Subject: Survey aeroplane with rail launcher, 60 sets a year

Hello,

We equip the field crews of a regional land survey. They map farmland and river valleys where there is no strip to take off from or land on. We need a fixed-wing unmanned survey aeroplane together with the rail launcher that sends it off, as one set. We expect to take 60 sets a year.

The aeroplane carries the crews' own camera, 1 kg, looking straight down. Its body is 126 x 70 mm and 52 mm high, with a lens 62 mm across reaching 48 mm below it. It has its own battery and needs a shutter contact. Engine or motor vibration must not blur the pictures. We want an hour on task at 80 km/h. Take-off mass must stay under 12 kg to suit the flying permit. It has to get away safely in still air and come down at no more than 8 m/s on stubble. Whatever wears in landing must be replaceable in the field with hand tools.

A crew is two people with a pickup. No piece may be longer than 2 m once packed, and the whole set must weigh less than 70 kg. Set up with the aeroplane on it, the launcher may take 6 m of ground from end to end. Its front stands on the survey tripod in the set, which has a 5/8-11 screw. There is no mains supply, only 12 V.

Nobody should load the aeroplane onto a launcher that is holding energy. A second lock must hold if the first lets go, and whoever releases it must stand at least 4 m away. Expect dust, dew and 5 to 35 °C.

We understand that you have a general machine, sheet-metal and woodworking shop, with outside suppliers for castings, mouldings, composites, printing, springs, electronics and surface treatment.

Regards,
Field Systems Purchasing

**Design reasoning**

**What the hour and the still air demand**

I start from a fuelled mass of about 10 kg. At a lift-to-drag ratio of 6, which I assume for a boxy airframe, drag is 102 N / 6 = 17 N. At 22 m/s that is 380 W, or 690 W at the shaft with a propeller efficiency of 0.55. A battery for one hour, drained to 20%, would hold about 860 Wh and weigh 4.8 kg at 180 Wh/kg. A two-stroke burning 0.7 kg/kWh needs 0.5 kg of petrol. Petrol wins: a 26 cc engine with a 16 x 8 inch propeller and a 1.4 litre tank.

The wing is 2.0 m by 0.30 m, 0.6 m². With a maximum lift coefficient of 1.3, stall at 10.5 kg is √(2 × 103 / (1.225 × 0.6 × 1.3)) = 14.7 m/s. I want about a quarter more than that at the end of the rail, so 18 m/s.

**Getting 18 m/s out of 4 m of rail**

A bungee staked out ahead needs far more than 6 m of ground. Compressed air needs a compressor and a pressure vessel. Rubber stretched along the rail needs only a 12 V winch.

The carriage runs 2,711 mm before it meets its arrester, so the mean acceleration is 18.3² / (2 × 2.711) = 62 m/s². On a 3 m rail the run would shrink to 1.7 m and the acceleration would rise to 98 m/s². I keep 4 m, tilted 12.5°.

Pulling the carriage directly, a loop used to 180% stretch would have to be 1.5 m long free and 4.2 m long cocked, longer than the rail. So two ropes run over head sheaves to a pulley block that moves half as far as the carriage. Two latex loops, 940 mm free, pull the block with 2 × 1,580 = 3,160 N. The carriage feels half, 1.6 kN. At a mean of about 1.85 kN over 1.355 m the loops give 2.5 kJ. Carriage and rigging keep about 650 J, climb and friction take a little, and the aeroplane leaves at an estimated 18.3 m/s.

The loops are stretched from the other end. With the carriage latched, the winch hauls a yoke 1,700 mm down the rail. Before that the spools stand 2,606 − 1,700 = 906 mm apart, less than the free loop, so the aeroplane is loaded onto a slack launcher. The same winch lets the load down again. Its drum needs 3,160 N × 25 mm = 79 N m against 120 N m rated. A limit switch ends each haul at the same stretch, and a rung stops the yoke 5 mm further on.

**Holding, letting go and stopping**

A steel hook drops into a notch in the carriage's keel, ahead of a tooth. If the keel bore on a plain pin, friction at 0.2 would be 320 N at the hook. A needle roller there should bring the lanyard pull down to about 100 N, to be tested. The lanyard is 5 m long. A 10 mm pin through both rails and both cradle sides is the second lock. Its slot in the carriage is long enough that it carries nothing until the latch fails. A 5 m cord draws it, from the side opposite the lanyard. The pin has a spring detent, because a ball lock needs a hand on its button.

The cradle pushes one cross lug, low through the fuselage, with about 1.2 kN at the start, 12 g. The lug bears on blocks inside the walls, up to 19 mm from the middle of each jaw: 600 N × 19 mm / 98 mm³ = 116 MPa in a 10 mm bar of 7075. The aeroplane slides forward out of the jaws when the carriage stops.

Stopping takes a foam pad on a plunger, two shock cords and a friction brake. Over the 318 mm stroke the cords absorb 2 × (500 + 1,800) / 2 × 0.318 = 730 J and the brake 750 × 0.318 = 240 J, with about 120 J in the pad. That covers 650 J and what the loops, not yet slack, still add: at most 0.93 kN × 0.318 m = 296 J. It doesn't cover a shot without the aeroplane.

The rails are 100 mm aluminium channels, sawn and drilled in jigs, in lengths of 1,000, 1,400 and 1,600 mm. Dowels and diamond pins line the track up at each joint. The carriage has eight acetal wheels on sealed 608 bearings. At 18.3 m/s a 36 mm tread turns at 9,700 rpm, which these bearings accept. Plates are laser-cut and round parts turned. At 60 sets only the rails, whose top flange is thicker than the web, justify a die, for extrusion.

**An airframe from sheet**

A glass-epoxy shell would need moulds for every panel. I curve the fuselage's sides, top and belly in one direction only, so 3 mm plywood can be laser-cut flat and bent over a form, and a repair is a glued patch. The camera sets the width: with its foam collar it takes 146 mm between walls 148 mm apart. It touches only foam.

The wings are foam cores with 0.8 mm plywood skins. A constant chord lets one hot-wire profile serve the whole span. The fixed tail surfaces are routed cedar, and small horns and clips are printed nylon. The panels plug onto a 25 x 1.5 mm aluminium joiner. At 4 g each panel lifts 188 N at 0.46 m: 86 N m / 614 mm³ = 140 MPa, about half of yield for 6061-T6.

The largest control load is on an aileron or the elevator. With the whole dynamic pressure at 28 m/s on it, 480 Pa × 0.025 m² × 21 mm = 0.25 N m at the hinge. A standard servo gives 0.7 N m there continuously. The rudder has about a third of the area. The hatch bolt needs roughly 36 N × 0.3 = 11 N against 30 N.

**Coming down**

Landing on the belly needs a strip, so a 2.3 m parachute drops from a belly hatch and lifts the aeroplane by lugs on the wing joiner. With a drag coefficient of 0.8 it sinks at √(2 × 103 / (1.225 × 0.8 × 4.15)) = 7.1 m/s fully fuelled. Two ash runners on four elastic mounts take the landing. Two sunk screws hold each runner, and the mounts screw into T-nuts from outside. The hatch's hinges are held by four screws, which go through the belly into a plywood block.

**Wiring, assembly and service**

A 4.2 Ah pack feeds a power board with a fuse for each servo. At 1.4 A in cruise it lasts 3 hours. If it failed alone, the parachute would stay shut, so a reserve pack of 2.1 Ah and 115 g keeps autopilot and hatch bolt alive through diodes. It is taped to the avionics tray and plugged in together with the aileron leads. The ignition has its own pack and an isolated kill stage. Aileron leads lie in grooves in the cores, tail leads pass through the formers, and fuel lines stay ahead of the camera.

The winch goes on the foot plate first. Rungs, trolleys, head sheaves and the finished carriage go between the rails before the second rail closes the ladder. Tripod, latch and arrester follow, and ropes and elastic are rigged last. In the aeroplane, formers and trays are glued between the sides before belly and deck close it. Quarter-turn studs open the top cover for tank, batteries and camera, and the rear cover for the wing screws. For packing, one screw frees the launch ropes from the keel and another the winch rope from the yoke.

**Check against the brief**

- Camera, 1 kg: fits. Shutter contact: met, by an optocoupler on the power board. Freedom from blur is to be tested.
- One hour at 80 km/h: about 2 hours calculated, to be tested.
- Take-off mass under 12 kg: met, about 10.5 kg fuelled by estimate. Wing foam of 150 kg/m³ in place of 30 would bring it to 11.8 kg.
- Still-air launch: 18.3 m/s, 1.25 times stall, to be tested. Cold latex gives less, so the speed must be measured at 5 °C too, and the loops strengthened if it falls below 18 m/s.
- Descent of 8 m/s: 7.1 m/s calculated, to be tested by drops. A landing brings about 265 J, and 30 mm mounts can't take all of that gently: on hard ground 265 J / 0.03 m is 8.8 kN, 86 g, at best. They must get more travel, to suit what airframe and camera can bear.
- Landing parts changed with hand tools: met for runners, mounts, parachute hatch and propeller. A blade that stops upright reaches 92 mm below the runners; a screw and a nut free the propeller. Open, the hatch hangs lower than the runners and can strike the ground. Its hinges are screwed to the belly, so a spare hatch goes on with a screwdriver.
- Pieces under 2 m: met. The head rail with its plunger and splices is about 1.7 m, the fuselage 1.68 m.
- Set under 70 kg: met. My budget is 53.0 kg, but adding up the pieces gives nearer 61 kg, to be weighed.
- 6 m of ground: met, 5.3 m from the fin to the plunger at full stroke.
- Tripod screw: met. 12 V supply: met for the winch. The aeroplane's packs need a 12 V charger for LiFe packs, about 0.3 kg, in the flight case; it isn't in the model yet.
- Slack loading: met. 4 m distance: met, with 5 m of cord on the latch and on the pin.
- Second lock: fitted, but not yet shown to hold. The still load bends the pin at 800 N × 33.5 mm / 98 mm³ = 273 MPa, but if the latch fails the carriage runs 3 mm and strikes it. That blow must be worked out for pin, rails and cradle sides. The pin stays in until both people stand clear, and only from then until the launch does the latch hold alone. Drawn by hand, the pin would leave one of them beside a launcher on a single lock.
- Dust, dew and 5 to 35 °C: to be tested.

Two more weak spots remain. The launcher must never be fired empty, and this need is missed: nothing prevents it. A sprung pawl that only the seated launch lug lifts must block the carriage. How the lug's push gets 245 mm down from the jaw to the rail, how the pawl stays up during the run and what it has to hold must still be worked out. The model that follows doesn't have it. The stakes that take the recoil depend on the soil. Pull tests in soft ground have to settle their length and number.

I won't release the set until the pawl is made, the landing mounts and the second lock are settled, the stakes are proven and the other tests named above are passed.

design.py (build123d, millimetres) builds the pieces and their assembly, and ends with product, the parts list, where each made piece names the folder of its shop programs. Its other words: bodies: what moves as one, the first standing still; joins: how the copies of a body hold; joints: a tree, each at 0 in the pose drawn; stops: copies that meet at the end of a range; loops: pins that close a linkage; couples: gears, screws, belts and cables; followers: pushed along until they touch; springs: their two ends; cables: drawn only; order: each copy with the way it comes from, and how far; show: about six seconds of the product at work; beside: lies by the product; bends: pressed aside as the other moves; digs: goes into the ground; yearly: how many are made in a year; spec: the ratings, loads, sizes and flows of such a product; drives: what moves each axis; tools: tool points with their payload. Part 1 of 6:

FILE: design.py
"""Survey aeroplane on an elastic rail launcher. X runs along the span, Y forward, Z up."""

from functools import cache
from math import asin, atan, atan2, cos, degrees, hypot, pi, radians, sin, sqrt, tan

from build123d import *


LEFT, RIGHT = -1, 1
SIDES = (LEFT, RIGHT)
UP = (Align.CENTER, Align.CENTER, Align.MIN)
DOWN = (Align.CENTER, Align.CENTER, Align.MAX)
GLUE, END_CHAMFER, EDGE_BREAK = 0.1, 0.5, 0.3
CLEAR = {2.2: 2.5, 2.5: 2.9, 3: 3.4, 4: 4.5, 5: 5.5, 6: 6.6, 8: 9, 12: 13}  # clearance holes
PILOT = {2.2: 1.6, 4.2: 3.3}  # pilot holes for tapping screws
PITCH = {2.5: 0.45, 3: 0.5, 4: 0.7, 5: 0.8, 6: 1, 8: 1.25, 10: 1.5, 12: 1.75}

# ---- Fuselage. The aircraft's origin lies on the centre line, under the wing's trailing edge.
PLY, THICK_PLY, FIREWALL_T = 3, 6, 9
NOSE_Y, TAIL_Y = 605, -757
HALF_WIDTH, TOP_Z, BELLY_Z = 80, 47, -118
# Outer faces as corners (y, z or x, bend radius); the inside lies to the left of each run
TOP = ((NOSE_Y, 4), (390, TOP_Z, 2100), (-60, TOP_Z, 600), (TAIL_Y, -4))
BELLY = ((TAIL_Y, -63), (-128, BELLY_Z, 400), (500, BELLY_Z, 400), (NOSE_Y, -103))
PLAN = ((NOSE_Y, 54.5), (330, HALF_WIDTH, 600), (-50, HALF_WIDTH, 300), (TAIL_Y, 8))
DOUBLER_Y = (-30, 298)
BAY_HALF = HALF_WIDTH - 2 * PLY
TANK_FORMER_Y, REST_FORMER_Y, LATCH_FORMER_Y, CHUTE_FORMER_Y = 377, 227, 115, -95  # rear faces
TAIL_FORMER_Y = (-300, -480)
TENON_L, TENON_Z, TENON_PLAY = 30, -45, 0.2  # formers in the doublers
SHELF_TENON_X, SHELF_TENON_L = 26, 20  # shelves in the formers
FIREWALL_TENON_Z, NOSE_LIP = (-24, -72), 5.5  # the firewall in closed mortises of sides and belly, filled before painting
SEAM_Y, SEAM_GAP = (CHUTE_FORMER_Y + PLY / 2, 197, 229), 0.4  # between deck, rear cover, fixed strip and top cover
COVER_STUD_Y, COVER_STUD_D, RECEPTACLE_D = (551, 243, 168, 50, -79), 4, 8  # quarter-turn fasteners
BLOCK_W, BLOCK_L = 16, 24  # cover blocks
GUSSET, GUSSET_Z = 12, (-98, -4)  # corner strips behind the firewall
LUG_D, LUG_L, LUG_BLOCK = 10, 212, (70, 19.8)  # launch lug
LUG_CLIP_X, LUG_GROOVE = 76, (9, 1.15)  # for an E-clip DIN 6799 outside each side
LUG_AT = (TANK_FORMER_Y + PLY + LUG_D / 2, -105)
SKID_X, SKID_Y, SKID_T = (61, 79), (-175, 420), 12  # a runner under each side, clear of the hatch
BOBBIN_D, BOBBIN_L, BOBBIN_X, BOBBIN_Y, BOBBIN_THREAD = 30, 30, 60, (170, 345), 12  # the runners' elastic mounts
SKID_LOBE, SKID_BLOCK, SKID_Z = (30, 90), (26, 36), BELLY_Z - BOBBIN_L - SKID_T
FILLER_AT = (556, -24)  # on the left side
SWITCH_Y, SWITCH_Z, SWITCH_BUSH, SWITCH_LUG = 356, (24, 2), 12, (9, 19)  # on the left side
CLIP_AT, CLIP_EYE, RISER_D = (-120, -98), 4, 4  # riser clip on the right side
TAIL_CLIP_Y, RISER_NOTCH_Y, RISER_NOTCH_X = -700, -80, 50  # under the tail, and in the hatch

# ---- Wing. A panel's origin lies at its root, under the trailing edge
CHORD, PANEL, DIHEDRAL = 300, 920, 1
WING_X, WING_Z = HALF_WIDTH + 0.7, 2
EDGE_T, SKIN = 2.6, 0.8
CREST = (165, 42.5)
AEROFOIL = ((0, 0), (270, 0, 200), (CHORD, 4, 11), (CHORD, 22.5, 11), (268, 35, 130), (*CREST, 500), (0, EDGE_T))
REAR_SLOPE = (CREST[1] - EDGE_T) / CREST[0]
CORE_X = (THICK_PLY, PANEL - PLY)
SPAR_Y, SPAR_Z, SPAR_D, SPAR_L = 210, 19, 28, 700
JOINER_D, JOINER_WALL, JOINER_IN, JOINER_R, JOINER_PLAY = 25, 1.5, 260, 150, 0.2
JOINER_Z = WING_Z + SPAR_Z - HALF_WIDTH * tan(radians(DIHEDRAL))
AILERON_X, AILERON_CHORD, AILERON_HINGE_Z = (290, 890), 42, 5
FLAP_GAP, END_GAP, FLAP_NOSE = 0.5, 1.5, 3
REAR_SPAR_Y = (AILERON_CHORD + FLAP_GAP, 72)
AILERON_HINGE_X = (335, 505, 675, 845)
AILERON_HORN_X, AILERON_SERVO_Y = 558, 165
DOWEL_D, DOWEL_AT, DOWEL_IN, DOWEL_OUT = 6, (52, 7.5), 26, 10
WING_BOLT_AT, WING_NUT_D = (138, 16), 7.5
LEAD_AT, LEAD_D = (AILERON_SERVO_Y, 8), 10
PITOT_AT = (500, AILERON_SERVO_Y)  # under the left wing
BRIDLE_X, BRIDLE_T, BRIDLE_EYE, BRIDLE_SLOT_Y, BRIDLE_SLOT_L = 64, 3, (190, 57), 194, 30

# ---- Tail
TAIL_T, TAIL_ROUND, TAIL_CORNER, TAIL_FLAP, TAIL_EDGE_T = 8, 3, 6, 40, 2.4
TAILPLANE_Z, TAILPLANE_HALF, TAILPLANE_FLAT = -48, 352, 25
TAILPLANE_ROOT_Y, TAILPLANE_TIP_Y = -646, -695
ELEVATOR_Y, ELEVATOR_HALF, ELEVATOR_HORN_X = TAIL_Y - FLAP_GAP, 333, -28
ELEVATOR_HINGE_X = (-280, -90, 90, 280)
FIN_ROOT_Y, FIN_TIP_Y, FIN_TOP_Z, FIN_TENON_Y = -560, -764, 183, -670
RUDDER_FOOT, RUDDER_SWEEP, RUDDER_TOP_Z, RUDDER_HORN_AT = (-767, -31), 16, 162, 24
RUDDER_L = (RUDDER_TOP_Z - RUDDER_FOOT[1]) / cos(radians(RUDDER_SWEEP))
RUDDER_HINGE_AT = (50, 115, 180)
RUDDER_SERVO_AT, ELEVATOR_SERVO_AT = (-593, -23), (-570, -58)
HINGE_D, HINGE_L = 3.2, 15  # 1/8 inch hinge points

# ---- Servos and links. Standard servo 40 x 20 x 36, holes 48 x 10
SERVO_L, SERVO_W, SERVO_BELOW, SERVO_ABOVE, SERVO_OFFSET, SERVO_FLANGE = 40, 20, 26, 10, 10, 2.5
SERVO_HOLES, SERVO_WINDOW, SERVO_PLATE = (48, 10), (41, 21), (66, 30)
ARM_R, ARM_Z, ARM_T = 15, 12.5, 3
BALL_D, BALL_H, LINK_L, ROD_D, ROD_START, ROD_THREAD = 6, 7, 17, 2.5, 9, 13
BALL_Z = ARM_Z + ARM_T + BALL_H / 2
HORN_T, HORN_H, HORN_BASE, HORN_BOSS, HORN_EYE_Y, HORN_SCREW_Y, HORN_SCREW_X, HORN_PLATE_T = 3, 18, 3, 10, -2, -12, 5, 3
HORN_SCREW_L = 19  # one length for all four horns; its point stays inside the boss
HORN_BALL_X = (HORN_T + BALL_H) / 2
SHORT_LINK = 50  # throttle and hatch bolt

# ---- Engine: 26 cc two-stroke, four M5 on a 60 square, 16 x 8 inch propeller on a 10 mm pilot
CRANK_Z, MOUNT_SQUARE, STANDOFF_D, STANDOFF_L, STANDOFF_TAP, ENGINE_FLANGE = -49, 60, 12, 45, 13, 5
FIREWALL_Y = NOSE_Y - NOSE_LIP - FIREWALL_T
ENGINE_Y = FIREWALL_Y + FIREWALL_T + STANDOFF_L
CYLINDER_Y, HEAD_Z, PROP_FACE, CRANK_END = 36, 92, 100, 135
SILENCER_AT, SILENCER_D, SILENCER_X = (-12, 61), 40, (-55, 58)
PROP_D, PROP_PITCH, PROP_HUB, PROP_ANGLE = 406, 203, 14, 12
SPINNER_D, SPINNER_L, SPINNER_BACK = 64, 58, 3
THROTTLE_Y, THROTTLE_X = -23, 17
THROTTLE_BALL = (THROTTLE_X + ARM_T + BALL_H / 2, ENGINE_Y + THROTTLE_Y, CRANK_Z + ARM_R)
THROTTLE_DROP = 5  # the servo's ball passes under the ignition module
THROTTLE_SHELF_Y, THROTTLE_SHELF_Z = 550, THROTTLE_BALL[2] - THROTTLE_DROP - BALL_Z
IGNITION_Z, IGNITION_EAR, IGNITION_EAR_T = -14, (28, 9), 2
FUEL_HOLE, VENT_HOLE, SPARK_HOLE, VENT_D = (-16, -36), (-1, -34), (-31, -42), 6  # in the firewall
GROMMET_D, FIREWALL_WASHER = 12, (15, 5.3, 1.2)

TANK, TANK_Y, TANK_TRAY_Z, TANK_TRAY_END, TANK_STRAP_Y = (104, 142, 98), 458, -92, 540, (420, 495)
STRAP_W, STRAP_T = 16, 1.5
CAMERA, CAMERA_Y, CAMERA_FLOOR_Z = (126, 70, 52), 290, -62
LENS_D, LENS_L, PORT_D, WINDOW_D, PAD_T, POST_D, POST_GRID = 62, 48, 70, 82, 12, 8, (90, 90)
PAD_SQUEEZE, POST_TAP, CAMERA_COLLAR = 2, 10, (146, 100, 25)  # the camera touches only foam; its lens has more room than the pad can give
POST_L = CAMERA[2] + 2 * (PAD_T - PAD_SQUEEZE)
PACK, PACK_Y, PACK_LAYERS = (104, 28, 18), 357, 3  # the ignition's pack is one layer, the flight pack two
LATCH_SHELF_Z, LATCH_SERVO_Y, LATCH_SWING = -86, 188, 24
BOLT_A, BOLT_TIP_Y, BOLT_GUIDE_Y, BOLT_GUIDE_SCREWS, BOLT_BEVEL = 6, 97.5, 122.5, 22, 25
BOLT_GUIDE_A, BOLT_GUIDE_FOOT, BOLT_GUIDE_L = 12, 9, 18
BOLT_Z = LATCH_SHELF_Z + BALL_Z - BALL_H / 2 - BOLT_A / 2
BOLT_EYE_Y = LATCH_SERVO_Y - ARM_R * sin(radians(LATCH_SWING)) - SHORT_LINK
HATCH_Y, HATCH_HALF, HATCH_GAP, HATCH_HINGE_X, HATCH_PIN_DROP = (-92, 113), 60, 1, 35, 1.6
CATCH_Y, CATCH_W, CATCH_TENON, SILL_W, SILL_LAP = 97, 30, 16, 12, 5
BAY_X, BAY_Y, BAY_WALL_T = HATCH_HALF - SILL_LAP, (-85, 94), 1.5  # inside the parachute's box
CHUTE, PILOT_CHUTE, PILOT_CHUTE_Y = (2 * BAY_X - 0.5, BAY_Y[1] - BAY_Y[0] - 0.5, 72), (100, 12), 25
TRAY_Z, TRAY_HALF = -28, 71
BOARD, BOARD_Y, BOARD_T, BOARD_CORNER, BOARD_HOLES, BOARD_LIFT = (100, 60), 76, 1.6, 3, (92, 52), 6
SERVO_SOCKETS = ("hatch bolt", "left aileron", "elevator", "rudder", "throttle", "right aileron")
SOCKETS = {"flight battery": (-30, 21), "ignition battery": (6, 23), "ignition": (23, 23), "shutter": (35, 23), "autopilot": (26, -23), "reserve battery": (38, -20),
           **{name: (-36 + 8 * k, -20) for k, name in enumerate(SERVO_SOCKETS)}}
AUTOPILOT, AUTOPILOT_Y, DAMPER, DAMPER_T, DAMPER_GRID = (50, 82, 16), -25, 14, 5, (34, 64)
RADIO_X, GPS_Y = 50, sum(SEAM_Y[1:]) / 2
RESERVE_AT = (16, 31)  # the reserve pack stands on edge between power board and autopilot

# ---- Rail. Its origin lies at the foot, level with the top flanges
TILT, FOOT_Z = 12.5, 107
PLANE_AT = (-120, 350)
RAIL_HALF, RAIL_H, FLANGE, RAIL_T, TRACK_T = 120, 100, 25, 3, 4  # the wheels run on the thicker top flange
WEB_X = RAIL_HALF - RAIL_T
JOINT_S = (1000, 2400)
SECTIONS = ((0, JOINT_S[0]), JOINT_S, (JOINT_S[1], 4000))
RUNG_D, RUNG_H, RUNG_TAP = 16, -56, 18
RUNG_S = (345, 700, 1100, 1610, 2130, 2540, 3020)
SPLICE_L, SPLICE_W, SPLICE_T, SPLICE_H, SPLICE_SCREWS = 176, 30, 10, -72, (35, 62)
SPLICE_DOWELS, SPLICE_DOWEL, DOWEL_PRESS, DOWEL_SLIP = (14, 80), (6, 12), 5.97, 6.03  # they line the track up across each joint
# The far pin at each rail's end is a diamond pin: its lands set the height, and it lets the holes' distance stray 0.15 either way
DIAMOND_D, DIAMOND_LAND, DIAMOND_W = 5.98, 1, 4
DRAW_LEG, DRAW_T, DRAW_H, DRAW_TOP_H, DRAW_BOLT_X = 50, 5, (-95, -5), -25, 30
DRAW_FOOT = 75
JOINT_LUG, JOINT_LUG_T, JOINT_LUG_W, JOINT_LUG_H, JOINT_LUG_HOLE = 25, 3, 20, -20, 17  # small angles at the second joint
FOOT_T, FOOT_REAR_Y, FOOT_REAR_X, FOOT_SHOULDER, FOOT_TONGUE, FOOT_BEND_R = 6, -122, (-70, 150), 30, 225, 10
FOOT_BOLT_X, FOOT_BOLT_S, FOOT_WINDOW, FOOT_WINDOW_S = 106, (85, 145), (130, 80), 130
STAKE_D, STAKE_L, STAKE_HEAD, STAKE_POINT, STAKE_TIP, STAKE_AT = 14, 330, (24, 6), 20, 1.5, (50, 200)
WINCH_Y, WINCH_Z, WINCH_BOLTS, WINCH_BOLT_X, WINCH_SINK = -60, 50, (124, 76), 15, 18  # winch base 124 x 76
DRUM_L, WOUND_D, WINCH_ROPE = 75, 54, 4
PIVOT_AT, BRACKET_T, BRACKET_W, BRACKET_DROP = (3690, -80), 4, 70, 58

# ---- Carriage and latch
WHEEL_D, WHEEL_FLANGE_D, WHEEL_X, WHEEL_W, WHEEL_FLANGE, WHEEL_PLAY = 36, 44, 90.5, 20, 3.5, 0.4
UPPER_H, LOWER_H = WHEEL_D / 2, -TRACK_T - WHEEL_D / 2 - WHEEL_PLAY
UPPER_S, LOWER_S = (125, 310), (170, 355)
CRADLE_X, CRADLE_T, POST_W, JAW, SLOT_PLAY = 82, 6, 28, 9, 0.3
CRADLE_S, CRADLE_H = (85, 388), (-36, 34)
BUMPER_S, BUMPER_T, BUMPER_W, BUMPER_SCREWS = 384, 12, 45, 20  # the cross bar that strikes the arrester
SEAT_X, SEAT_DEPTH, SEAT_D = WHEEL_X + 8.5, 7, 21.92  # the 608 bearing, under the middle of the tread
AXLE_D, AXLE_SEAT, AXLE_HOLE, AXLE_L, AXLE_THREAD, AXLE_CHAMFER = 8, 7.96, 8.03, 234, 12.5, 0.8
SPACER_D, SPACER_BORE, WHEEL_SPACER_D, WHEEL_SPACER_BORE = 16, 9, 12, 8.2
KEEL_T, KEEL_S, KEEL_H = 6, (55, BUMPER_S - BUMPER_T), (-44, 32)
KEEL_ROUND, TOOTH_FLAT = 2, 3  # the tooth's flat ends so far above the middle of the latch's roller
THIMBLE_S, THIMBLE_D, THIMBLE_ROOT, THIMBLE_L, EYE_L = 130, 25, 14, 24, 60
BAR_D, BAR_TAP = 12, 15  # rest bar and rope guard
REST_D, REST_W, REST_SPACER, REST_PLAY = 30, 22, (16, 13), 0.3  # the rollers under the runners
KEEPER_D, KEEPER_L, KEEPER_AT = 16, 14, (5.6, -11.8)  # rubber stops that keep the aircraft in against its thrust; the lug squeezes them 0.9
OVERTRAVEL = 2  # how far the carriage goes back beyond where the latch drops in
LATCH_AT, LATCH_D, LATCH_OPEN, HOOK_L, HOOK_W, HOOK_HUB, HOOK_NOSE = (26, -18), 18, 45, 55, 25, 28, 18
ROLLER_D, ROLLER_W, ROLLER_BORE, CROSS_PIN, CROSS_HOLE = 19, 12, 6, 5, 4.97
JOURNAL_D, LATCH_BEARING_D, LATCH_SEAT, LATCH_BEARING_W, LATCH_FLANGE = 15, 24, 23.99, 5, 1  # flanged ball bearings F6802, a light press in the rails
RELEASE_D, RELEASE_W, RELEASE_X, RELEASE_STOP_R, RELEASE_SPRING_R = 84, 20, -136, 28, 30
LANYARD_D, KNOT_D, KNOT_R, KNOT_ANGLE = 3, 10, 25, 30
SPRING_FOOT, SPRING_X, SPRING_D, SPRING_WIRE, SPRING_COILS, SPRING_FREE = (74, -87), -130, 8, 0.8, 52, 56
BRIDGE_T, BRIDGE_S, BRIDGE_TOP, BRIDGE_SLOT = 3, (-12, CRADLE_S[0] - OVERTRAVEL), -5, (8, 52)
BRIDGE_SCREW_S, BRIDGE_SCREW_H = (14, 62), -66
SAFETY_AT, SAFETY_D = (104, -16), 10

# ---- Ropes, elastic and arrester
ROPE_D, ROPE_X, SHEAVE_PITCH, SHEAVE_D, SHEAVE_W, SHEAVE_BORE = 9, 19, 70, 78, 16, 20
TROLLEY_H = -RAIL_H + RAIL_T / 2
HEAD_AT = (3290, TROLLEY_H + SHEAVE_PITCH / 2)
ROPE_H = TROLLEY_H + SHEAVE_PITCH
BLOCK_SHEAVE_X = ROPE_X + SHEAVE_PITCH / 2
GUARD_AT = (HEAD_AT[0] + (SHEAVE_D + BAR_D) / 2 + 1.5, HEAD_AT[1])  # keeps a slack rope in the head sheaves
BLOCK_S, YOKE_S, YOKE_TRAVEL = 3160, 300, 1700
TROLLEY_T, TROLLEY_GAP, TROLLEY_HALF, PIN_BORE = 3, 30, 97, 8.4
TROLLEY_NOSE, BLOCK_STOP_RISE, ROPE_STRETCH = 18, 5, 30  # a rung stops the unloaded pulley block short of the head sheaves
BLOCK_STOP = (BLOCK_S + ROPE_STRETCH + TROLLEY_NOSE + sqrt((RUNG_D / 2) ** 2 - BLOCK_STOP_RISE ** 2), TROLLEY_H + TROLLEY_GAP / 2 + TROLLEY_T + BLOCK_STOP_RISE)
GUIDE_D, GUIDE_ROOT, GUIDE_BORE, GUIDE_X, BLOCK_GUIDE_Y, YOKE_GUIDE_Y = 30, 19, 6.4, 85, (-46, -106), (0, -60)
# A limit switch ends the cocking at the same stretch each time; should it fail, a rung stops the yoke a little further on
YOKE_OVERRUN, LIMIT_H, LIMIT_BUSH, LIMIT_ROLLER, LIMIT_TRAVEL = 5, -87, 12, 10, 3
FAIRLEAD_D, FAIRLEAD_BORE, FAIRLEAD_PLAY = 22, 16.5, 2  # the roller on that rung, and its play between the webs
YOKE_STOP = (YOKE_S - TROLLEY_NOSE - YOKE_OVERRUN - FAIRLEAD_D / 2, TROLLEY_H + (TROLLEY_GAP + TROLLEY_T) / 2)
LIMIT_AT = (YOKE_S - YOKE_OVERRUN, LIMIT_H)
# The trolleys have room for the slack loops, which are 27 thick; cocked, as drawn, they are 16
SPOOL_D, SPOOL_RIM, SPOOL_WAIST, SPOOL_X, STRAND_D = 32, 44, 17, 44, 16
BLOCK_SPOOL_Y, YOKE_SPOOL_Y, WINCH_SPOOL_Y = -150, -104, -8
# The arrester has 650 J to take. Its pad takes the first blow, 120 J; over the whole stroke the cords take 730 J more and the brake, at 750 N, 240 J
PLUNGER_D, PLUNGER_BORE, PLUNGER_TAP, PLUNGER_H, PLUNGER_S = 18, 10, 24, 5, 3095
PAD_D, PAD_L, PAD_STUD = 50, 75, 20
GUIDE_BAR_S, GUIDE_BAR_T, GUIDE_BAR_SCREW_H, GUIDE_BUSH_D, GUIDE_BUSH_FLANGE = (3500, 3880), (15, 12), (-18, -68), 22, 4
GUIDE_BAR_FOOT, GUIDE_BAR_CROWN, GUIDE_BAR_H = 10, 58, (-30, 26)
BRAKE, BRAKE_SHOE_T, BRAKE_GAP, BRAKE_BOLT_X, BRAKE_SCREW_AT = (40, 56, 24), 15, 2, 21, (12, -17)
BRAKE_SPRING_D, BRAKE_WIRE, BRAKE_COILS, BRAKE_FREE, BRAKE_SPRING_L, BRAKE_WASHER = 16, 3, 5, 33, 26, (18, 6.4, 1.6)  # 525 N each
REBOUND_D, REBOUND_L = 50, 40  # the buffer that takes the plunger's return
KNOB_H, TIP_BUFFER = -30, (22, 6, 14)
CROSSHEAD_S, CROSSHEAD_T, CORD_X, CORD_D = GUIDE_BAR_S[1] + GUIDE_BAR_T[1] / 2 + GUIDE_BUSH_FLANGE + REBOUND_L, 10, 42, 22
ARREST = GUIDE_BAR_S[0] - GUIDE_BAR_T[0] / 2 - GUIDE_BUSH_FLANGE - PLUNGER_S - PAD_L
STROKE = PLUNGER_S - BUMPER_S + ARREST

# ---- Tripod with a 5/8-11 screw, and what stands on the ground
TRIPOD_TURN, LEG_SPLAY = -80, (40, 47, 24)
HEAD_R, HEAD_T, LEG_HINGE_R, LEG_DROP = 62, 22, 66, 30
UPPER_LEG, LOWER_LEG, LEG_TUBE, LEG_SPACING, FOOT_L = 730, 620, 20, 62, 74
CASE, CASE_AT, CASE_LID, GROUND_TURN = (290, 305, 140), (408, 395), 38, -4
BAG, BAG_AT = (150, 112, 190), (378, 468)
CARTON, BATTERY_AT, CARD_T = (137, 232, 204), (704, 402), 3
CONTACTOR, CONTACTOR_AT = (70, 120, 150), (822, 570)
CONTROL, CONTROL_AT, CONTROL_TURN = (44, 140, 30), (962, -188), -20


# ---- Outlines made of straights and arcs

def run(corners, inset=0.0, longer=0.0):
    """The stretches (start, point on the arc or None, end) of a line through rounded corners, moved to its left by inset."""
    points = [Vector(c[0], c[1]) for c in corners]
    ways = [(b - a).normalized() for a, b in zip(points, points[1:])]
    lefts = [Vector(-way.Y, way.X) for way in ways]
    here, stretches = points[0] - ways[0] * longer + lefts[0] * inset, []
    for k in range(1, len(points) - 1):
        turn, radius = atan2(ways[k - 1].cross(ways[k]).Z, ways[k - 1].dot(ways[k])), corners[k][2]
        reach, hand = radius * abs(tan(turn / 2)), 1 if turn > 0 else -1
        start = points[k] - ways[k - 1] * reach + lefts[k - 1] * inset
        end = points[k] + ways[k] * reach + lefts[k] * inset
        centre = start + lefts[k - 1] * (hand * radius - inset)
        middle = centre + (points[k] - centre).normalized() * (radius - hand * inset)
        stretches += [(here, None, start), (start, middle, end)]
        here = end
    return stretches + [(here, None, points[-1] + ways[-1] * longer + lefts[-1] * inset)]


def edges_of(stretches):
    return [Edge.make_three_point_arc(a, middle, b) if middle else Edge.make_line(a, b) for a, middle, b in stretches]


def enclosed(*runs):
    """The face inside runs that follow each other, their ends joined by straights."""
    links = [(one[-1][2], None, other[0][0]) for one, other in zip(runs, runs[1:] + runs[:1])]
    face = Face(Wire(edges_of([s for one, link in zip(runs, links) for s in (*one, link)])))
    return face if face.normal_at().Z > 0 else -face


def backward(stretches):
    return [(b, middle, a) for a, middle, b in reversed(stretches)]


def band(corners, thickness):
    """The section of a sheet whose outer face follows the corners."""
    return enclosed(run(corners), backward(run(corners, thickness)))


@cache
def station(corners, y, inset=0.0):
    """Where a run passes y, and how steeply it rises with y there, in degrees."""
    for edge in edges_of(run(corners, inset, 5)):
        low, high = sorted(((edge @ 0).X, (edge @ 1).X))
        if low <= y <= high:
            point = Vector(edge.intersect(Plane.YZ.offset(y))[0])
            way = edge.tangent_at(point)
            return point.Y, degrees(atan(way.Y / way.X))


def side_view(inset):
    return enclosed(run(TOP, inset, 5), run(BELLY, inset, 5))


def plan_view(inset):
    """Seen from above, on the plane PLAN_PLANE."""
    other = tuple((y, -x, *radius) for y, x, *radius in reversed(PLAN))
    return enclosed(run(PLAN, inset, 5), run(other, inset, 5))


PLAN_PLANE = Plane(origin=(0, 0, 0), x_dir=(0, 1, 0), z_dir=(0, 0, -1))


def on_side(side, y, z, inset=0.0):
    """A place on a fuselage side: x forward along it, z outward."""
    half, yaw = station(PLAN, y)
    yaw = radians(yaw)
    return Plane((side * half, y, z), (side * sin(yaw), cos(yaw), 0), (side * cos(yaw), -sin(yaw), 0)).offset(-inset).location


def on_top(x, y):
    height, pitch = station(TOP, y)
    return Location((x, y, height), (pitch, 0, 0))


def on_belly(y):
    """A place under the belly: x forward along it, z outward."""
    height, pitch = station(BELLY, y)
    return Location((0, y, height), (pitch, 0, 0)) * Rot(180, 0, -90)


def inside(y0, y1):
    """Half width, floor and ceiling of the room that is free all the way from y0 to y1."""
    half = min(station(PLAN, y, PLY)[0] for y in (y0, y1)) - PLY * (DOUBLER_Y[0] < y0 < DOUBLER_Y[1])
    return half, max(station(BELLY, y, PLY)[0] for y in (y0, y1)), min(station(TOP, y, PLY)[0] for y in (y0, y1))


def facing(point, way, x_way=None):
    """A place at the point whose z points that way."""
    return Plane(origin=point, x_dir=x_way, z_dir=way).location


def grid(sizes):
    return [Pos(sx * sizes[0] / 2, sy * sizes[1] / 2) for sx in SIDES for sy in SIDES]


FLIP = Rot(180, 0, 0)

# ---- Where the groups stand
RAIL = Location((0, 0, FOOT_Z), (TILT, 0, 0))
PLANE = RAIL * Pos(0, *PLANE_AT)
WING = {side: Location((side * WING_X, 0, WING_Z), (0, -side * DIHEDRAL, 0)) for side in SIDES}
ENGINE = Pos(0, ENGINE_Y, CRANK_Z)
PROPELLER = ENGINE * Pos(0, PROP_FACE, 0) * Rot(0, PROP_ANGLE, 0) * Rot(-90, 0, 0)
ELEVATOR = Pos(0, ELEVATOR_Y, TAILPLANE_Z)
RUDDER = Pos(0, *RUDDER_FOOT) * Rot(RUDDER_SWEEP, 0, 0) * Rot(0, -90, 0)


def on_wing(side, x, y, z):
    return WING[side] * Pos(side * x, y, z)


def cover_block(side, y):
    """The middle of a cover block's top face."""
    wall = on_side(side, y, 0, PLY * (2 if DOUBLER_Y[0] < y < DOUBLER_Y[1] else 1) + BLOCK_W / 2)
    height, pitch = station(TOP, wall.position.Y, PLY)
    return Pos(0, 0, height - GLUE) * wall * Rot(0, 0, side * pitch) * Rot(-side * 90, 0, 0)


TAIL_BEVEL = atan((TAIL_T - TAIL_EDGE_T) / 2 / (TAIL_FLAP - FLAP_NOSE))
TAIL_FACE = Location((0, 0, -TAIL_T / 2 - FLAP_NOSE * tan(TAIL_BEVEL)), (180 - degrees(TAIL_BEVEL), 0, 0)) * Rot(0, 0, 180)
# A control surface at its horn: thickness at the hinge, and how fast it thins
AILERON_WEDGE = (EDGE_T + AILERON_CHORD * REAR_SLOPE, REAR_SLOPE)
TAIL_WEDGE = ((TAIL_T + 2 * FLAP_NOSE * tan(TAIL_BEVEL)) * cos(TAIL_BEVEL) / cos(2 * TAIL_BEVEL), tan(2 * TAIL_BEVEL))
HORNS = [*(on_wing(side, AILERON_HORN_X, AILERON_CHORD, 0) * Rot(0, 180, 0) for side in SIDES),
         ELEVATOR * Pos(ELEVATOR_HORN_X, 0, 0) * TAIL_FACE, RUDDER * Pos(RUDDER_HORN_AT, 0, 0) * TAIL_FACE]
HORN_HANDS = (1, -1, 1, -1)  # the side of each horn that its ball sits on
HINGES = [*(on_wing(side, x, AILERON_CHORD, AILERON_HINGE_Z) for side in SIDES for x in AILERON_HINGE_X),
          *(ELEVATOR * Pos(x, 0, 0) for x in ELEVATOR_HINGE_X), *(RUDDER * Pos(x, 0, 0) for x in RUDDER_HINGE_AT)]

CONTROLS = ("left aileron", "right aileron", "elevator", "rudder", "throttle", "hatch bolt")
AILERON_SERVO_X = AILERON_HORN_X + HORN_BALL_X + ARM_R
SERVOS = [*(WING[side] * facing((side * AILERON_SERVO_X, AILERON_SERVO_Y, SKIN + GLUE), (0, 0, -1), (side, 0, 0)) for side in SIDES),
          on_side(LEFT, *ELEVATOR_SERVO_AT), on_side(RIGHT, *RUDDER_SERVO_AT),
          Location((THROTTLE_BALL[0] - ARM_R, THROTTLE_BALL[1] - SHORT_LINK, THROTTLE_SHELF_Z), (0, 0, 180)),
          Location((-ARM_R * cos(radians(LATCH_SWING)), LATCH_SERVO_Y, LATCH_SHELF_Z), (0, 0, 180))]
ARMS = [servo * Location((0, 0, ARM_Z), (0, 0, turn)) for servo, turn in zip(SERVOS, (180, 180, 90, 90, 180, 180 - LATCH_SWING))]
ARM_BALLS = [arm * Pos(ARM_R, 0, BALL_Z - ARM_Z) for arm in ARMS]
FAR_BALLS = [*(horn * facing((hand * HORN_BALL_X, HORN_EYE_Y, HORN_H), (hand, 0, 0)) for horn, hand in zip(HORNS, HORN_HANDS)),
             facing(THROTTLE_BALL, (1, 0, 0)), Pos(0, BOLT_EYE_Y, LATCH_SHELF_Z + BALL_Z)]


def way_of(place, direction=(0, 0, 1)):
    return (place * Pos(*direction)).position - place.position


def link_at(ball, other):
    """A ball link on that ball, its shank pointing at the other."""
    along = (other.position - ball.position).normalized()
    return facing(ball.position, along.cross(way_of(ball)).cross(along), along)


ARM_LINKS = [link_at(a, b) for a, b in zip(ARM_BALLS, FAR_BALLS)]
FAR_LINKS = [link_at(b, a) for a, b in zip(ARM_BALLS, FAR_BALLS)]
RODS = [facing((a.position + b.position) / 2, b.position - a.position) for a, b in zip(ARM_BALLS, FAR_BALLS)]
ROD_L = [round((b.position - a.position).length - 2 * ROD_START) for a, b in zip(ARM_BALLS, FAR_BALLS)]
HATCH_PIN = (HATCH_Y[0] + HATCH_GAP / 2, BELLY_Z - HATCH_PIN_DROP)
HINGE_SCREW_AT, HINGE_BLOCK_Y = (4.5, -8.5), CHUTE_FORMER_Y - 7  # on a fixed leaf, from its pin; the block lies behind the former
HINGE_SCREWS = [(side * HATCH_HINGE_X + hand * HINGE_SCREW_AT[0], HATCH_PIN[0] + HINGE_SCREW_AT[1]) for side in SIDES for hand in SIDES]


# ======== Fuselage

def servo_cutout(hole):
    """A servo's window and its four screw holes, about its output shaft."""
    with BuildSketch() as cutout:
        with Locations((SERVO_OFFSET, 0)):
            Rectangle(*SERVO_WINDOW)
            with GridLocations(*SERVO_HOLES, 2, 2):
                Circle(hole / 2)
    return cutout.sketch


def wing_root_holes():
    """Joiner, dowel, wing bolt and aileron lead, through a side and its doubler."""
    with BuildSketch() as holes:
        for (y, z), d in (((SPAR_Y, SPAR_Z), JOINER_D + 0.25), (DOWEL_AT, DOWEL_D + 0.5), (WING_BOLT_AT, CLEAR[6]), (LEAD_AT, LEAD_D + 2)):
            with Locations((y, WING_Z + z - PLY * tan(radians(DIHEDRAL)))):
                Circle(d / 2)
    return holes.sketch


def make_side(side):
    servo = SERVOS[CONTROLS.index("rudder" if side == RIGHT else "elevator")]
    with BuildPart() as part:
        with BuildSketch(PLAN_PLANE):
            add(band(PLAN, PLY) if side == RIGHT else mirror(band(PLAN, PLY), Plane.XZ, mode=Mode.PRIVATE))
        extrude(amount=200, both=True)
        with BuildSketch(Plane.YZ):
            add(side_view(PLY))
            add(wing_root_holes(), mode=Mode.SUBTRACT)
            with Locations((TAILPLANE_ROOT_Y + 0.5, TAILPLANE_Z)):
                Rectangle(200, TAIL_T + 2 * GLUE, align=(Align.MAX, Align.CENTER), mode=Mode.SUBTRACT)
        extrude(amount=100, both=True, mode=Mode.INTERSECT)
        with BuildSketch(Plane(servo)):
            add(servo_cutout(PILOT[2.2]))
        with BuildSketch(Plane(on_side(side, LUG_AT[0] + 0.15, LUG_AT[1]))):
            Circle(LUG_D / 2 + 0.25)
        with BuildSketch(*(Plane(on_side(side, FIREWALL_Y + FIREWALL_T / 2 + 0.15, z)) for z in FIREWALL_TENON_Z)):
            Rectangle(FIREWALL_T + 0.6, TENON_L + TENON_PLAY)
        if side == LEFT:
            with BuildSketch(Plane(on_side(side, *FILLER_AT)), *(Plane(on_side(side, SWITCH_Y, z)) for z in SWITCH_Z)):
                Circle(SWITCH_BUSH / 2 + 0.25)
        extrude(amount=2 * PLY, both=True, mode=Mode.SUBTRACT)
    return part.part


def make_doubler():
    with BuildPart() as part:
        with BuildSketch(Plane.YZ):
            add(side_view(PLY))
            with Locations((sum(DOUBLER_Y) / 2, 0)):
                Rectangle(DOUBLER_Y[1] - DOUBLER_Y[0], 400, mode=Mode.INTERSECT)
            add(wing_root_holes(), mode=Mode.SUBTRACT)
            with Locations(*((y + PLY / 2, TENON_Z) for y in (REST_FORMER_Y, LATCH_FORMER_Y))):
                Rectangle(PLY + TENON_PLAY, TENON_L + TENON_PLAY, mode=Mode.SUBTRACT)
            with Locations((42, TRAY_Z - PLY / 2)):
                Rectangle(2 * TENON_L + TENON_PLAY, PLY + TENON_PLAY, mode=Mode.SUBTRACT)
            with Locations((42, -75)):
                RectangleRounded(110, 56, 12, mode=Mode.SUBTRACT)
            with Locations((170, -42)):
                RectangleRounded(70, 50, 12, mode=Mode.SUBTRACT)
        extrude(amount=PLY)
    return part.part


def skin_panel(profile):
    """A sheet that follows the top or the belly, cut to the fuselage's plan."""
    with BuildPart() as part:
        with BuildSketch(Plane.YZ):
            add(band(profile, PLY))
        extrude(amount=100, both=True)
        with BuildSketch(PLAN_PLANE):
            add(plan_view(0))
        extrude(amount=200, both=True, mode=Mode.INTERSECT)
    return part.part


def make_belly():
    with BuildPart() as part:
        add(skin_panel(BELLY))
        with BuildSketch(Plane.XY.offset(BELLY_Z)):  # hatch, camera port and the studs of the runners' mounts
            with Locations((0, sum(HATCH_Y) / 2)):
                RectangleRounded(2 * HATCH_HALF, HATCH_Y[1] - HATCH_Y[0], 6)
            with Locations((0, CAMERA_Y)):
                Circle(PORT_D / 2)
            with Locations(*HINGE_SCREWS):
                Circle(PILOT[2.2] / 2)
            with Locations(*((side * BOBBIN_X, y) for side in SIDES for y in BOBBIN_Y)):
                Circle(CLEAR[6] / 2)
        extrude(amount=PLY, mode=Mode.SUBTRACT)
        with BuildSketch(Plane(on_belly(FIREWALL_Y + FIREWALL_T / 2 + 0.2))):
            Rectangle(FIREWALL_T + 0.8, TENON_L + TENON_PLAY)
        extrude(amount=2 * PLY, both=True, mode=Mode.SUBTRACT)
    return part.part


def bridle_slots():
    with BuildSketch() as slots:
        with GridLocations(2 * BRIDLE_X + BRIDLE_T, 1, 2, 1):
            SlotOverall(BRIDLE_SLOT_L, BRIDLE_T + 2, rotation=90)
    return slots.sketch


def roof(rear, front):
    """The top between two seams, or from a seam to the nose."""
    with BuildPart() as part:
        add(skin_panel(TOP))
        split(bisect_by=Plane(on_top(0, rear + SEAM_GAP / 2) * Rot(-90, 0, 0)))
        if front < NOSE_Y:
            split(bisect_by=Plane(on_top(0, front - SEAM_GAP / 2) * Rot(90, 0, 0)))
        for y in COVER_STUD_Y:
            if rear < y < front:
                with Locations(*(cover_block(side, y) for side in SIDES)):
                    Cylinder(CLEAR[COVER_STUD_D] / 2, 4 * PLY, mode=Mode.SUBTRACT)
        if front == SEAM_Y[1]:
            with BuildSketch(Plane(on_top(0, BRIDLE_SLOT_Y))):
                add(bridle_slots())
            extrude(amount=2 * PLY, both=True, mode=Mode.SUBTRACT)
    return part.part


def make_top_cover():
    """Over tank, batteries and camera; no cord or lead crosses it."""
    return roof(SEAM_Y[2], NOSE_Y)


def make_cover_strip():
    """It stays on, with the bridle's lugs and the satellite antenna."""
    with BuildPart() as part:
        with BuildSketch():
            Rectangle(2 * HALF_WIDTH, SEAM_Y[2] - SEAM_Y[1] - SEAM_GAP)
            Circle(4, mode=Mode.SUBTRACT)
            with Locations((0, BRIDLE_SLOT_Y - GPS_Y)):
                add(bridle_slots(), mode=Mode.SUBTRACT)
        extrude(amount=-PLY)
    return part.part


def make_rear_cover():
    """Over wing bolts, plugs and hatch servo. Its slots are open, so it comes out from under the slack bridle with nothing untied."""
    return roof(*SEAM_Y[:2])


def make_deck():
    with BuildPart() as part:
        add(skin_panel(TOP))
        split(bisect_by=Plane(on_top(0, SEAM_Y[0] - SEAM_GAP / 2) * Rot(90, 0, 0)))
        with BuildSketch(Plane(on_top(0, FIN_TENON_Y + 2))):
            Rectangle(TAIL_T + 2 * GLUE, 100, align=(Align.CENTER, Align.MAX))
        extrude(amount=2 * PLY, both=True, mode=Mode.SUBTRACT)
    return part.part


def former(y, thickness, openings, shelves=(), tenons=(), foot=False):
    """A bulkhead whose rear face stands at y. An opening is (x, z, width, height, corner radius) or (x, z, diameter).
    shelves: the top and thickness of each that is tenoned into it; tenons: the heights of its own; foot: it has one in the belly."""
    half, floor, ceiling = inside(y, y + thickness)
    with BuildPart() as part:
        with BuildSketch(Plane.XZ):
            with Locations((0, (floor + ceiling) / 2)):
                Rectangle(2 * half, ceiling - floor)
            for z in tenons:
                with Locations((0, z)):
                    Rectangle(2 * (half + PLY - GLUE), TENON_L)
            if foot:
                with Locations((0, floor)):
                    Rectangle(TENON_L, 2 * (PLY - GLUE))
            for top, depth in shelves:
                with Locations((0, top - depth / 2)), GridLocations(2 * SHELF_TENON_X, 1, 2, 1):
                    Rectangle(SHELF_TENON_L + TENON_PLAY, depth + TENON_PLAY, mode=Mode.SUBTRACT)
            for x, z, *sizes in openings:
                with Locations((x, z)):
                    if len(sizes) == 1:
                        Circle(sizes[0] / 2, mode=Mode.SUBTRACT)
                    else:
                        RectangleRounded(*sizes, mode=Mode.SUBTRACT)
        extrude(amount=-thickness)
    return part.part


def make_firewall():
    mounts = [(p.position.X, CRANK_Z + p.position.Y, CLEAR[5]) for p in grid((MOUNT_SQUARE, MOUNT_SQUARE))]
    ears = [(side * IGNITION_EAR[0], IGNITION_Z + IGNITION_EAR[1], CLEAR[3]) for side in SIDES]
    ways = [(THROTTLE_BALL[0] - 1, THROTTLE_BALL[2] - 4, 16), (*FUEL_HOLE, 8), (*VENT_HOLE, VENT_D), (*SPARK_HOLE, GROMMET_D)]
    return former(FIREWALL_Y, FIREWALL_T, [*mounts, *ears, *ways], [(THROTTLE_SHELF_Z + GLUE, THICK_PLY + 2 * GLUE)], FIREWALL_TENON_Z, foot=True)


def make_tank_former():
    return former(TANK_FORMER_Y, PLY, [(0, -15, 110, 74, 12)], [(CAMERA_FLOOR_Z, THICK_PLY), (TANK_TRAY_Z, PLY)])


def make_rest_former():
    return former(REST_FORMER_Y, PLY, [(0, -12, 110, 80, 12)], [(CAMERA_FLOOR_Z, THICK_PLY), (LATCH_SHELF_Z, THICK_PLY)], [TENON_Z])


def make_latch_former():
    guide = (0, BOLT_Z, BOLT_GUIDE_A + 1, BOLT_GUIDE_A + 1, 0.5)
    return former(LATCH_FORMER_Y, PLY, [(0, 3, 116, 50, 12), guide], [(TRAY_Z, PLY), (LATCH_SHELF_Z, THICK_PLY)], [TENON_Z])


def make_chute_former():
    return former(CHUTE_FORMER_Y, PLY, [(0, 2, 104, 46, 12)], [(TRAY_Z, PLY)])


def make_tail_former(y):
    half, floor, ceiling = inside(y, y + PLY)
    return former(y, PLY, [(0, (floor + ceiling) / 2, 2 * half - 24, ceiling - floor - 28, 12)])


GUSSET_YAW = -station(PLAN, FIREWALL_Y)[1]
GUSSET_SECTION = ((0, 0), (-GUSSET, 0), (GUSSET * sin(radians(GUSSET_YAW)), -GUSSET * cos(radians(GUSSET_YAW))))


def make_gusset():
    with BuildPart() as part:
        with BuildSketch():
            Polygon(*GUSSET_SECTION, align=None)
        extrude(amount=(GUSSET_Z[1] - GUSSET_Z[0]) / 2, both=True)
    return part.part


def make_cover_block():
    with BuildPart() as part:
        Box(BLOCK_L, BLOCK_W, BLOCK_W, align=DOWN)
        Hole(RECEPTACLE_D / 2 + 0.05)
    return part.part


def shelf_outline(y0, y1):
    """The plan of a shelf that fills the nose from side to side."""
    with BuildSketch() as outline:
        add(mirror(plan_view(PLY), Plane((0, 0, 0), z_dir=(1, -1, 0)), mode=Mode.PRIVATE))
        with Locations((0, (y0 + y1) / 2)):
            Rectangle(2 * HALF_WIDTH, y1 - y0, mode=Mode.INTERSECT)
    return outline.sketch


def shelf_tenons(y, depth=PLY):
    """The pair that passes through the former whose rear face stands at y."""
    with BuildSketch() as tenons:
        with Locations((0, y + depth / 2)), GridLocations(2 * SHELF_TENON_X, 1, 2, 1):
            Rectangle(SHELF_TENON_L, depth)
    return tenons.sketch


def flat(place):
    """A place brought down to z = 0."""
    return Pos(0, 0, -place.position.Z) * place


def make_throttle_shelf():
    with BuildPart() as part:
        with BuildSketch():
            add(shelf_outline(THROTTLE_SHELF_Y, FIREWALL_Y))
            add(shelf_tenons(FIREWALL_Y, FIREWALL_T))
            with Locations(*((side * station(PLAN, FIREWALL_Y, PLY)[0], FIREWALL_Y) for side in SIDES)):
                Rectangle(2 * GUSSET + 2, 2 * GUSSET + 2, mode=Mode.SUBTRACT)
            with Locations(flat(SERVOS[CONTROLS.index("throttle")])):
                add(servo_cutout(PILOT[2.2]), mode=Mode.SUBTRACT)
        extrude(amount=THICK_PLY, dir=(0, 0, -1))
    return part.part


def make_tank_tray():
    with BuildPart() as part:
        with BuildSketch():
            add(shelf_outline(TANK_FORMER_Y + PLY, TANK_TRAY_END))
            add(shelf_tenons(TANK_FORMER_Y))
            with Locations(*((side * (TANK[0] + STRAP_T) / 2, y) for side in SIDES for y in TANK_STRAP_Y)):
                Rectangle(STRAP_T + 1.5, STRAP_W + 2, mode=Mode.SUBTRACT)
            with Locations((0, TANK_Y)):
                RectangleRounded(60, 44, 12, mode=Mode.SUBTRACT)
        extrude(amount=PLY, dir=(0, 0, -1))
    return part.part


def make_camera_floor():
    with BuildPart() as part:
        with BuildSketch():
            add(shelf_outline(REST_FORMER_Y + PLY, TANK_FORMER_Y))
            add([shelf_tenons(REST_FORMER_Y), shelf_tenons(TANK_FORMER_Y)])
            with Locations((BAY_HALF, DOUBLER_Y[1] + GLUE)):
                Rectangle(10, 100, align=(Align.MIN, Align.MAX), mode=Mode.SUBTRACT)
            with Locations((-BAY_HALF, DOUBLER_Y[1] + GLUE)):
                Rectangle(10, 100, align=(Align.MAX, Align.MAX), mode=Mode.SUBTRACT)
            with Locations((0, CAMERA_Y)):
                Circle(WINDOW_D / 2 + 1, mode=Mode.SUBTRACT)  # a new window goes in through here
                with GridLocations(*POST_GRID, 2, 2):
                    Circle(CLEAR[4] / 2, mode=Mode.SUBTRACT)
            with Locations((0, PACK_Y - (PACK[1] + STRAP_T) / 2)):
                Rectangle(STRAP_W + 2, STRAP_T + 3.5, mode=Mode.SUBTRACT)
            with Locations((0, PACK_Y + PACK[1] / 2 - 1)):
                Rectangle(STRAP_W + 2, 20, align=(Align.CENTER, Align.MIN), mode=Mode.SUBTRACT)
        extrude(amount=THICK_PLY, dir=(0, 0, -1))
    return part.part


def make_camera_plate():
    with BuildPart() as part:
        with BuildSketch():
            RectangleRounded(POST_GRID[0] + 18, POST_GRID[1] + 12, 6)
            with GridLocations(*POST_GRID, 2, 2):
                Circle(CLEAR[4] / 2, mode=Mode.SUBTRACT)
        extrude(amount=PLY)
    return part.part


def make_camera_pad():
    with BuildPart() as part:
        with BuildSketch():
            RectangleRounded(CAMERA[0], CAMERA[1], 8)
            Circle(LENS_D / 2 + 0.5, mode=Mode.SUBTRACT)
        extrude(amount=PAD_T)
    return part.part


def make_camera_collar():
    """Foam round the lower pad and the camera's body."""
    with BuildPart() as part:
        with BuildSketch():
            RectangleRounded(*CAMERA_COLLAR[:2], 8)
            RectangleRounded(CAMERA[0], CAMERA[1], 8, mode=Mode.SUBTRACT)
            with Locations(*(Pos(sx * POST_GRID[0] / 2, sy * (POST_GRID[1] + POST_D) / 2) for sx in SIDES for sy in SIDES)):
                SlotCenterToCenter(POST_D, POST_D + 1, rotation=90, mode=Mode.SUBTRACT)
        extrude(amount=CAMERA_COLLAR[2])
    return part.part


def tapped_post(diameter, length, thread, depth):
    """A round post along z, tapped at both ends."""
    with BuildPart() as part:
        Cylinder(diameter / 2, length, align=UP)
        chamfer(part.edges().filter_by(GeomType.CIRCLE), END_CHAMFER)
        with Locations(Pos(0, 0, length), FLIP):
            Hole(thread / 2, depth)
    return part.part


def make_camera_post():
    return tapped_post(POST_D, POST_L, 4, POST_TAP)


def make_standoff():
    return tapped_post(STANDOFF_D, STANDOFF_L, 5, STANDOFF_TAP)


def make_latch_shelf():
    with BuildPart() as part:
        with BuildSketch():
            with Locations((0, LATCH_FORMER_Y + PLY)):
                Rectangle(2 * BAY_HALF, REST_FORMER_Y - LATCH_FORMER_Y - PLY, align=(Align.CENTER, Align.MIN))
            add([shelf_tenons(LATCH_FORMER_Y), shelf_tenons(REST_FORMER_Y)])
            with Locations(flat(SERVOS[CONTROLS.index("hatch bolt")])):
                add(servo_cutout(PILOT[2.2]), mode=Mode.SUBTRACT)
            with Locations(*((side * BOLT_GUIDE_SCREWS / 2, BOLT_GUIDE_Y) for side in SIDES)):
                Circle(PILOT[2.2] / 2, mode=Mode.SUBTRACT)
            with Locations(*((side * 45, 149) for side in SIDES)):
                RectangleRounded(36, 42, 10, mode=Mode.SUBTRACT)
        extrude(amount=THICK_PLY, dir=(0, 0, -1))
    return part.part


BOARD_SINKS = [Pos(0, BOARD_Y, -PLY) * p * FLIP for p in grid(BOARD_HOLES)]


def make_avionics_tray():
    with BuildPart() as part:
        with BuildSketch():
            with Locations((0, CHUTE_FORMER_Y + PLY)):
                Rectangle(2 * TRAY_HALF, LATCH_FORMER_Y - CHUTE_FORMER_Y - PLY, align=(Align.CENTER, Align.MIN))
            with Locations((0, 42)):
                Rectangle(2 * (BAY_HALF + PLY - GLUE), 2 * TENON_L)
            add([shelf_tenons(CHUTE_FORMER_Y), shelf_tenons(LATCH_FORMER_Y)])
        extrude(amount=PLY, dir=(0, 0, -1))
        with Locations(*BOARD_SINKS):  # flush heads: its underside is the parachute bay's ceiling
            CounterSinkHole(CLEAR[3] / 2, SUNK_HEAD[3][0] / 2, counter_sink_angle=90)
    return part.part


def make_servo_plate():
    with BuildPart() as part:
        with BuildSketch():
            with Locations((SERVO_OFFSET, 0)):
                RectangleRounded(*SERVO_PLATE, 5)
            add(servo_cutout(PILOT[2.2]), mode=Mode.SUBTRACT)
        extrude(amount=THICK_PLY, dir=(0, 0, -1))
    return part.part


def make_launch_lug():
    """Unbroken between the sides; it draws out sideways once a clip is off."""
    with BuildPart() as part:
        Cylinder(LUG_D / 2, LUG_L)
        chamfer(part.edges().filter_by(GeomType.CIRCLE), END_CHAMFER)
        with BuildSketch(*(Plane.XY.offset(side * (LUG_CLIP_X + LUG_GROOVE[1] / 2)) for side in SIDES)):
            Circle(LUG_D)
            Circle(LUG_GROOVE[0] / 2, mode=Mode.SUBTRACT)
        extrude(amount=LUG_GROOVE[1] / 2, both=True, mode=Mode.SUBTRACT)
    return part.part

def make_lug_block():
    """Glued inside a side, between belly and tank tray; the launch lug bears on the end of its slot."""
    seat = (PLY + THICK_PLY) * tan(radians(-station(PLAN, LUG_AT[0])[1]))
    with BuildPart() as part:
        with BuildSketch():
            with Locations((1 - LUG_D / 2, 0)):
                Rectangle(*LUG_BLOCK, align=(Align.MIN, Align.CENTER))
            SlotCenterPoint((-LUG_D, 0), (seat, 0), LUG_D + 2 * GLUE, mode=Mode.SUBTRACT)
        extrude(amount=-THICK_PLY)
    return part.part


def skid_rim(side):
    """A runner's plan as rounded corners, from the middle of its outer edge round; it widens inward at each mount."""
    (inner, outer), (rear, front), (short, long) = SKID_X, SKID_Y, SKID_LOBE
    lobe, start = BOBBIN_X - BOBBIN_D / 2, (outer, (rear + front) / 2)
    lobes = [(x, y + dy, 20) for y in BOBBIN_Y[::-1] for x, dy in ((inner, long / 2), (lobe, short / 2), (lobe, -short / 2), (inner, -long / 2))]
    corners = [start, (outer, front, 8), (inner, front, 8), *lobes, (inner, rear, 2), (outer, rear, 2), start]
    return [(side * x, *rest) for x, *rest in corners[::side]]


def skid_sinks(side):
    return [Pos(side * BOBBIN_X, y, 0) * FLIP for y in BOBBIN_Y]


def make_skid(side):
    """An ash runner; its underside lies on z = 0."""
    with BuildPart() as part:
        with BuildSketch():
            add(Face(Wire(edges_of(run(skid_rim(side))))))
        extrude(amount=SKID_T, dir=(0, 0, 1))
        with Locations(*skid_sinks(side)):
            CounterSinkHole(CLEAR[6] / 2, SUNK_HEAD[6][0] / 2, counter_sink_angle=90)
    return part.part


def make_skid_block():
    """Glued on the belly over a mount, it holds the T-nut, so that runner and mount are changed from outside."""
    with BuildPart() as part:
        with BuildSketch():
            RectangleRounded(*SKID_BLOCK, 3)
            Circle(WING_NUT_D / 2, mode=Mode.SUBTRACT)
        extrude(amount=THICK_PLY)
    return part.part


def make_hinge_block():
    """Glued on the belly, it takes the screws of the hatch's hinges, so that a spare hatch goes on from outside."""
    with BuildPart() as part:
        with BuildSketch():
            Rectangle(2 * HATCH_HINGE_X + 20, 12)
            with Locations(*((x, y - HINGE_BLOCK_Y) for x, y in HINGE_SCREWS)):
                Circle(PILOT[2.2] / 2, mode=Mode.SUBTRACT)
        extrude(amount=THICK_PLY)
    return part.part


def make_riser_clip():
    with BuildPart() as part:
        with BuildSketch(Plane.YZ):
            RectangleRounded(26, 2, 0.6, align=(Align.CENTER, Align.MIN))
            with Locations((0, CLIP_EYE)):
                Circle(RISER_D / 2 + 1.6)
                Circle(RISER_D / 2, mode=Mode.SUBTRACT)
                Rectangle(RISER_D - 1.5, RISER_D, align=(Align.CENTER, Align.MIN), mode=Mode.SUBTRACT)
        extrude(amount=5, both=True)
    return part.part


def make_bridle_lug():
    """Threaded on the joiner, so that the parachute lifts the aircraft by its spar."""
    eye = (BRIDLE_EYE[0] - SPAR_Y, BRIDLE_EYE[1] - JOINER_Z - 1)
    with BuildPart() as part:
        with BuildSketch(Plane.YZ):
            Circle(JOINER_D / 2 + 4)
            SlotCenterPoint(center=(eye[0] / 2, eye[1] / 2), point=eye, height=15)
            Circle(JOINER_D / 2 + GLUE, mode=Mode.SUBTRACT)
            with Locations(eye):
                Circle(3.5, mode=Mode.SUBTRACT)
        extrude(amount=BRIDLE_T / 2, both=True)
    return part.part



def make_hatch():
    with BuildPart() as part:
        with BuildSketch():
            with Locations((0, sum(HATCH_Y) / 2)):
                RectangleRounded(2 * (HATCH_HALF - HATCH_GAP), HATCH_Y[1] - HATCH_Y[0] - 2 * HATCH_GAP, 6 - HATCH_GAP)
            with Locations((0, CATCH_Y + THICK_PLY / 2)):
                Rectangle(CATCH_TENON + TENON_PLAY, THICK_PLY + TENON_PLAY, mode=Mode.SUBTRACT)
            with Locations((HATCH_HALF, RISER_NOTCH_Y)):
                SlotCenterToCenter(2 * (HATCH_HALF - RISER_NOTCH_X), RISER_D + 1, mode=Mode.SUBTRACT)
        extrude(amount=PLY)
    return part.part


def make_hatch_sill():
    with BuildPart() as part:
        Box(SILL_W, HATCH_Y[1] - HATCH_Y[0] - 30, PLY, align=UP)
    return part.part


def make_bay_wall():
    """It stands on a sill's edge, so that the bay is a smooth box as wide as its mouth."""
    with BuildPart() as part:
        Box(BAY_WALL_T, LATCH_FORMER_Y - CHUTE_FORMER_Y - PLY, TRAY_Z - BELLY_Z - 3 * PLY, align=UP)
    return part.part


def make_bay_end():
    """It keeps cloth and lines off the hinges, or off catch and bolt."""
    with BuildPart() as part:
        Box(2 * BAY_X, BAY_WALL_T, TRAY_Z - BELLY_Z - 2 * PLY - 1, align=DOWN)
    return part.part


def make_hatch_catch():
    window = BOLT_Z - BELLY_Z
    with BuildPart() as part:
        with BuildSketch(Plane.XZ):
            Rectangle(CATCH_TENON, PLY, align=(Align.CENTER, Align.MIN))
            Polygon((-CATCH_W / 2, PLY), (CATCH_W / 2, PLY), (11, window + 10), (-11, window + 10), align=None)
            with Locations((0, window - 0.4)):
                Rectangle(BOLT_A + 2, BOLT_A + 1.4, mode=Mode.SUBTRACT)
        extrude(amount=-THICK_PLY)
    return part.part


BOLT_ENDS = (BOLT_TIP_Y - BOLT_EYE_Y, 5)


def make_hatch_bolt():
    """Its bevelled tip lifts the hatch shut."""
    with BuildPart() as part:
        with Locations((0, BOLT_ENDS[1], 0)):
            Box(BOLT_A, BOLT_ENDS[1] - BOLT_ENDS[0] + BOLT_A, BOLT_A, align=(Align.CENTER, Align.MAX, Align.CENTER))
        split(bisect_by=Plane((0, BOLT_ENDS[0], 0), z_dir=(0, 1, -tan(radians(BOLT_BEVEL)))))
        Cylinder(ROD_D / 2, BOLT_A, mode=Mode.SUBTRACT)
    return part.part


def make_bolt_guide():
    """Its nose reaches through the latch former, and ends short of the arc that the catch swings on."""
    height = BOLT_Z - LATCH_SHELF_Z
    with BuildPart() as part:
        Box(BOLT_GUIDE_SCREWS + 8, BOLT_GUIDE_FOOT, 3, align=UP)
        Box(BOLT_GUIDE_A, BOLT_GUIDE_FOOT, height, align=UP)
        with Locations((0, BOLT_GUIDE_FOOT / 2, height)):
            Box(BOLT_GUIDE_A, BOLT_GUIDE_L, BOLT_GUIDE_A, align=(Align.CENTER, Align.MAX, Align.CENTER))
            Box(BOLT_A + 0.4, 2 * BOLT_GUIDE_L, BOLT_A + 0.4, mode=Mode.SUBTRACT)
        with GridLocations(BOLT_GUIDE_SCREWS, 1, 2, 1):
            Cylinder(CLEAR[2.2] / 2, 8, mode=Mode.SUBTRACT)
    return part.part


# ======== Wing. Each function builds the right-hand piece and mirrors it for the left

def handed(part, side):
    return part if side == RIGHT else mirror(part, Plane.YZ)


def aerofoil(inset=0.0):
    return enclosed(run(AEROFOIL, inset))


def inner_strip(y0, y1):
    """The corners of what fills the wing between its skins, from y0 to y1 of the flat rear part."""
    gap = SKIN + GLUE
    top = [EDGE_T + y * REAR_SLOPE - gap * hypot(1, REAR_SLOPE) for y in (y0, y1)]
    return (y0, gap), (y1, gap), (y1, top[1]), (y0, top[0])


def make_wing_skin(side):
    """Wrapped round the glued core and pressed on in a vacuum bag; the order slides it on endwise"""
    with BuildPart() as part:
        with BuildSketch(Plane.YZ.offset(CORE_X[0])):
            add(band(AEROFOIL, SKIN))
        extrude(amount=CORE_X[1] - CORE_X[0])
        with Locations((sum(AILERON_X) / 2, REAR_SPAR_Y[0], 0)):
            Box(AILERON_X[1] - AILERON_X[0], 100, 100, align=(Align.CENTER, Align.MAX, Align.CENTER), mode=Mode.SUBTRACT)
        with BuildSketch():
            with Locations((AILERON_SERVO_X + SERVO_OFFSET, AILERON_SERVO_Y)):
                RectangleRounded(58, 24, 2)
            if side == LEFT:
                with Locations(PITOT_AT):
                    Circle(3)
        extrude(amount=SKIN, mode=Mode.SUBTRACT)
    return handed(part.part, side)
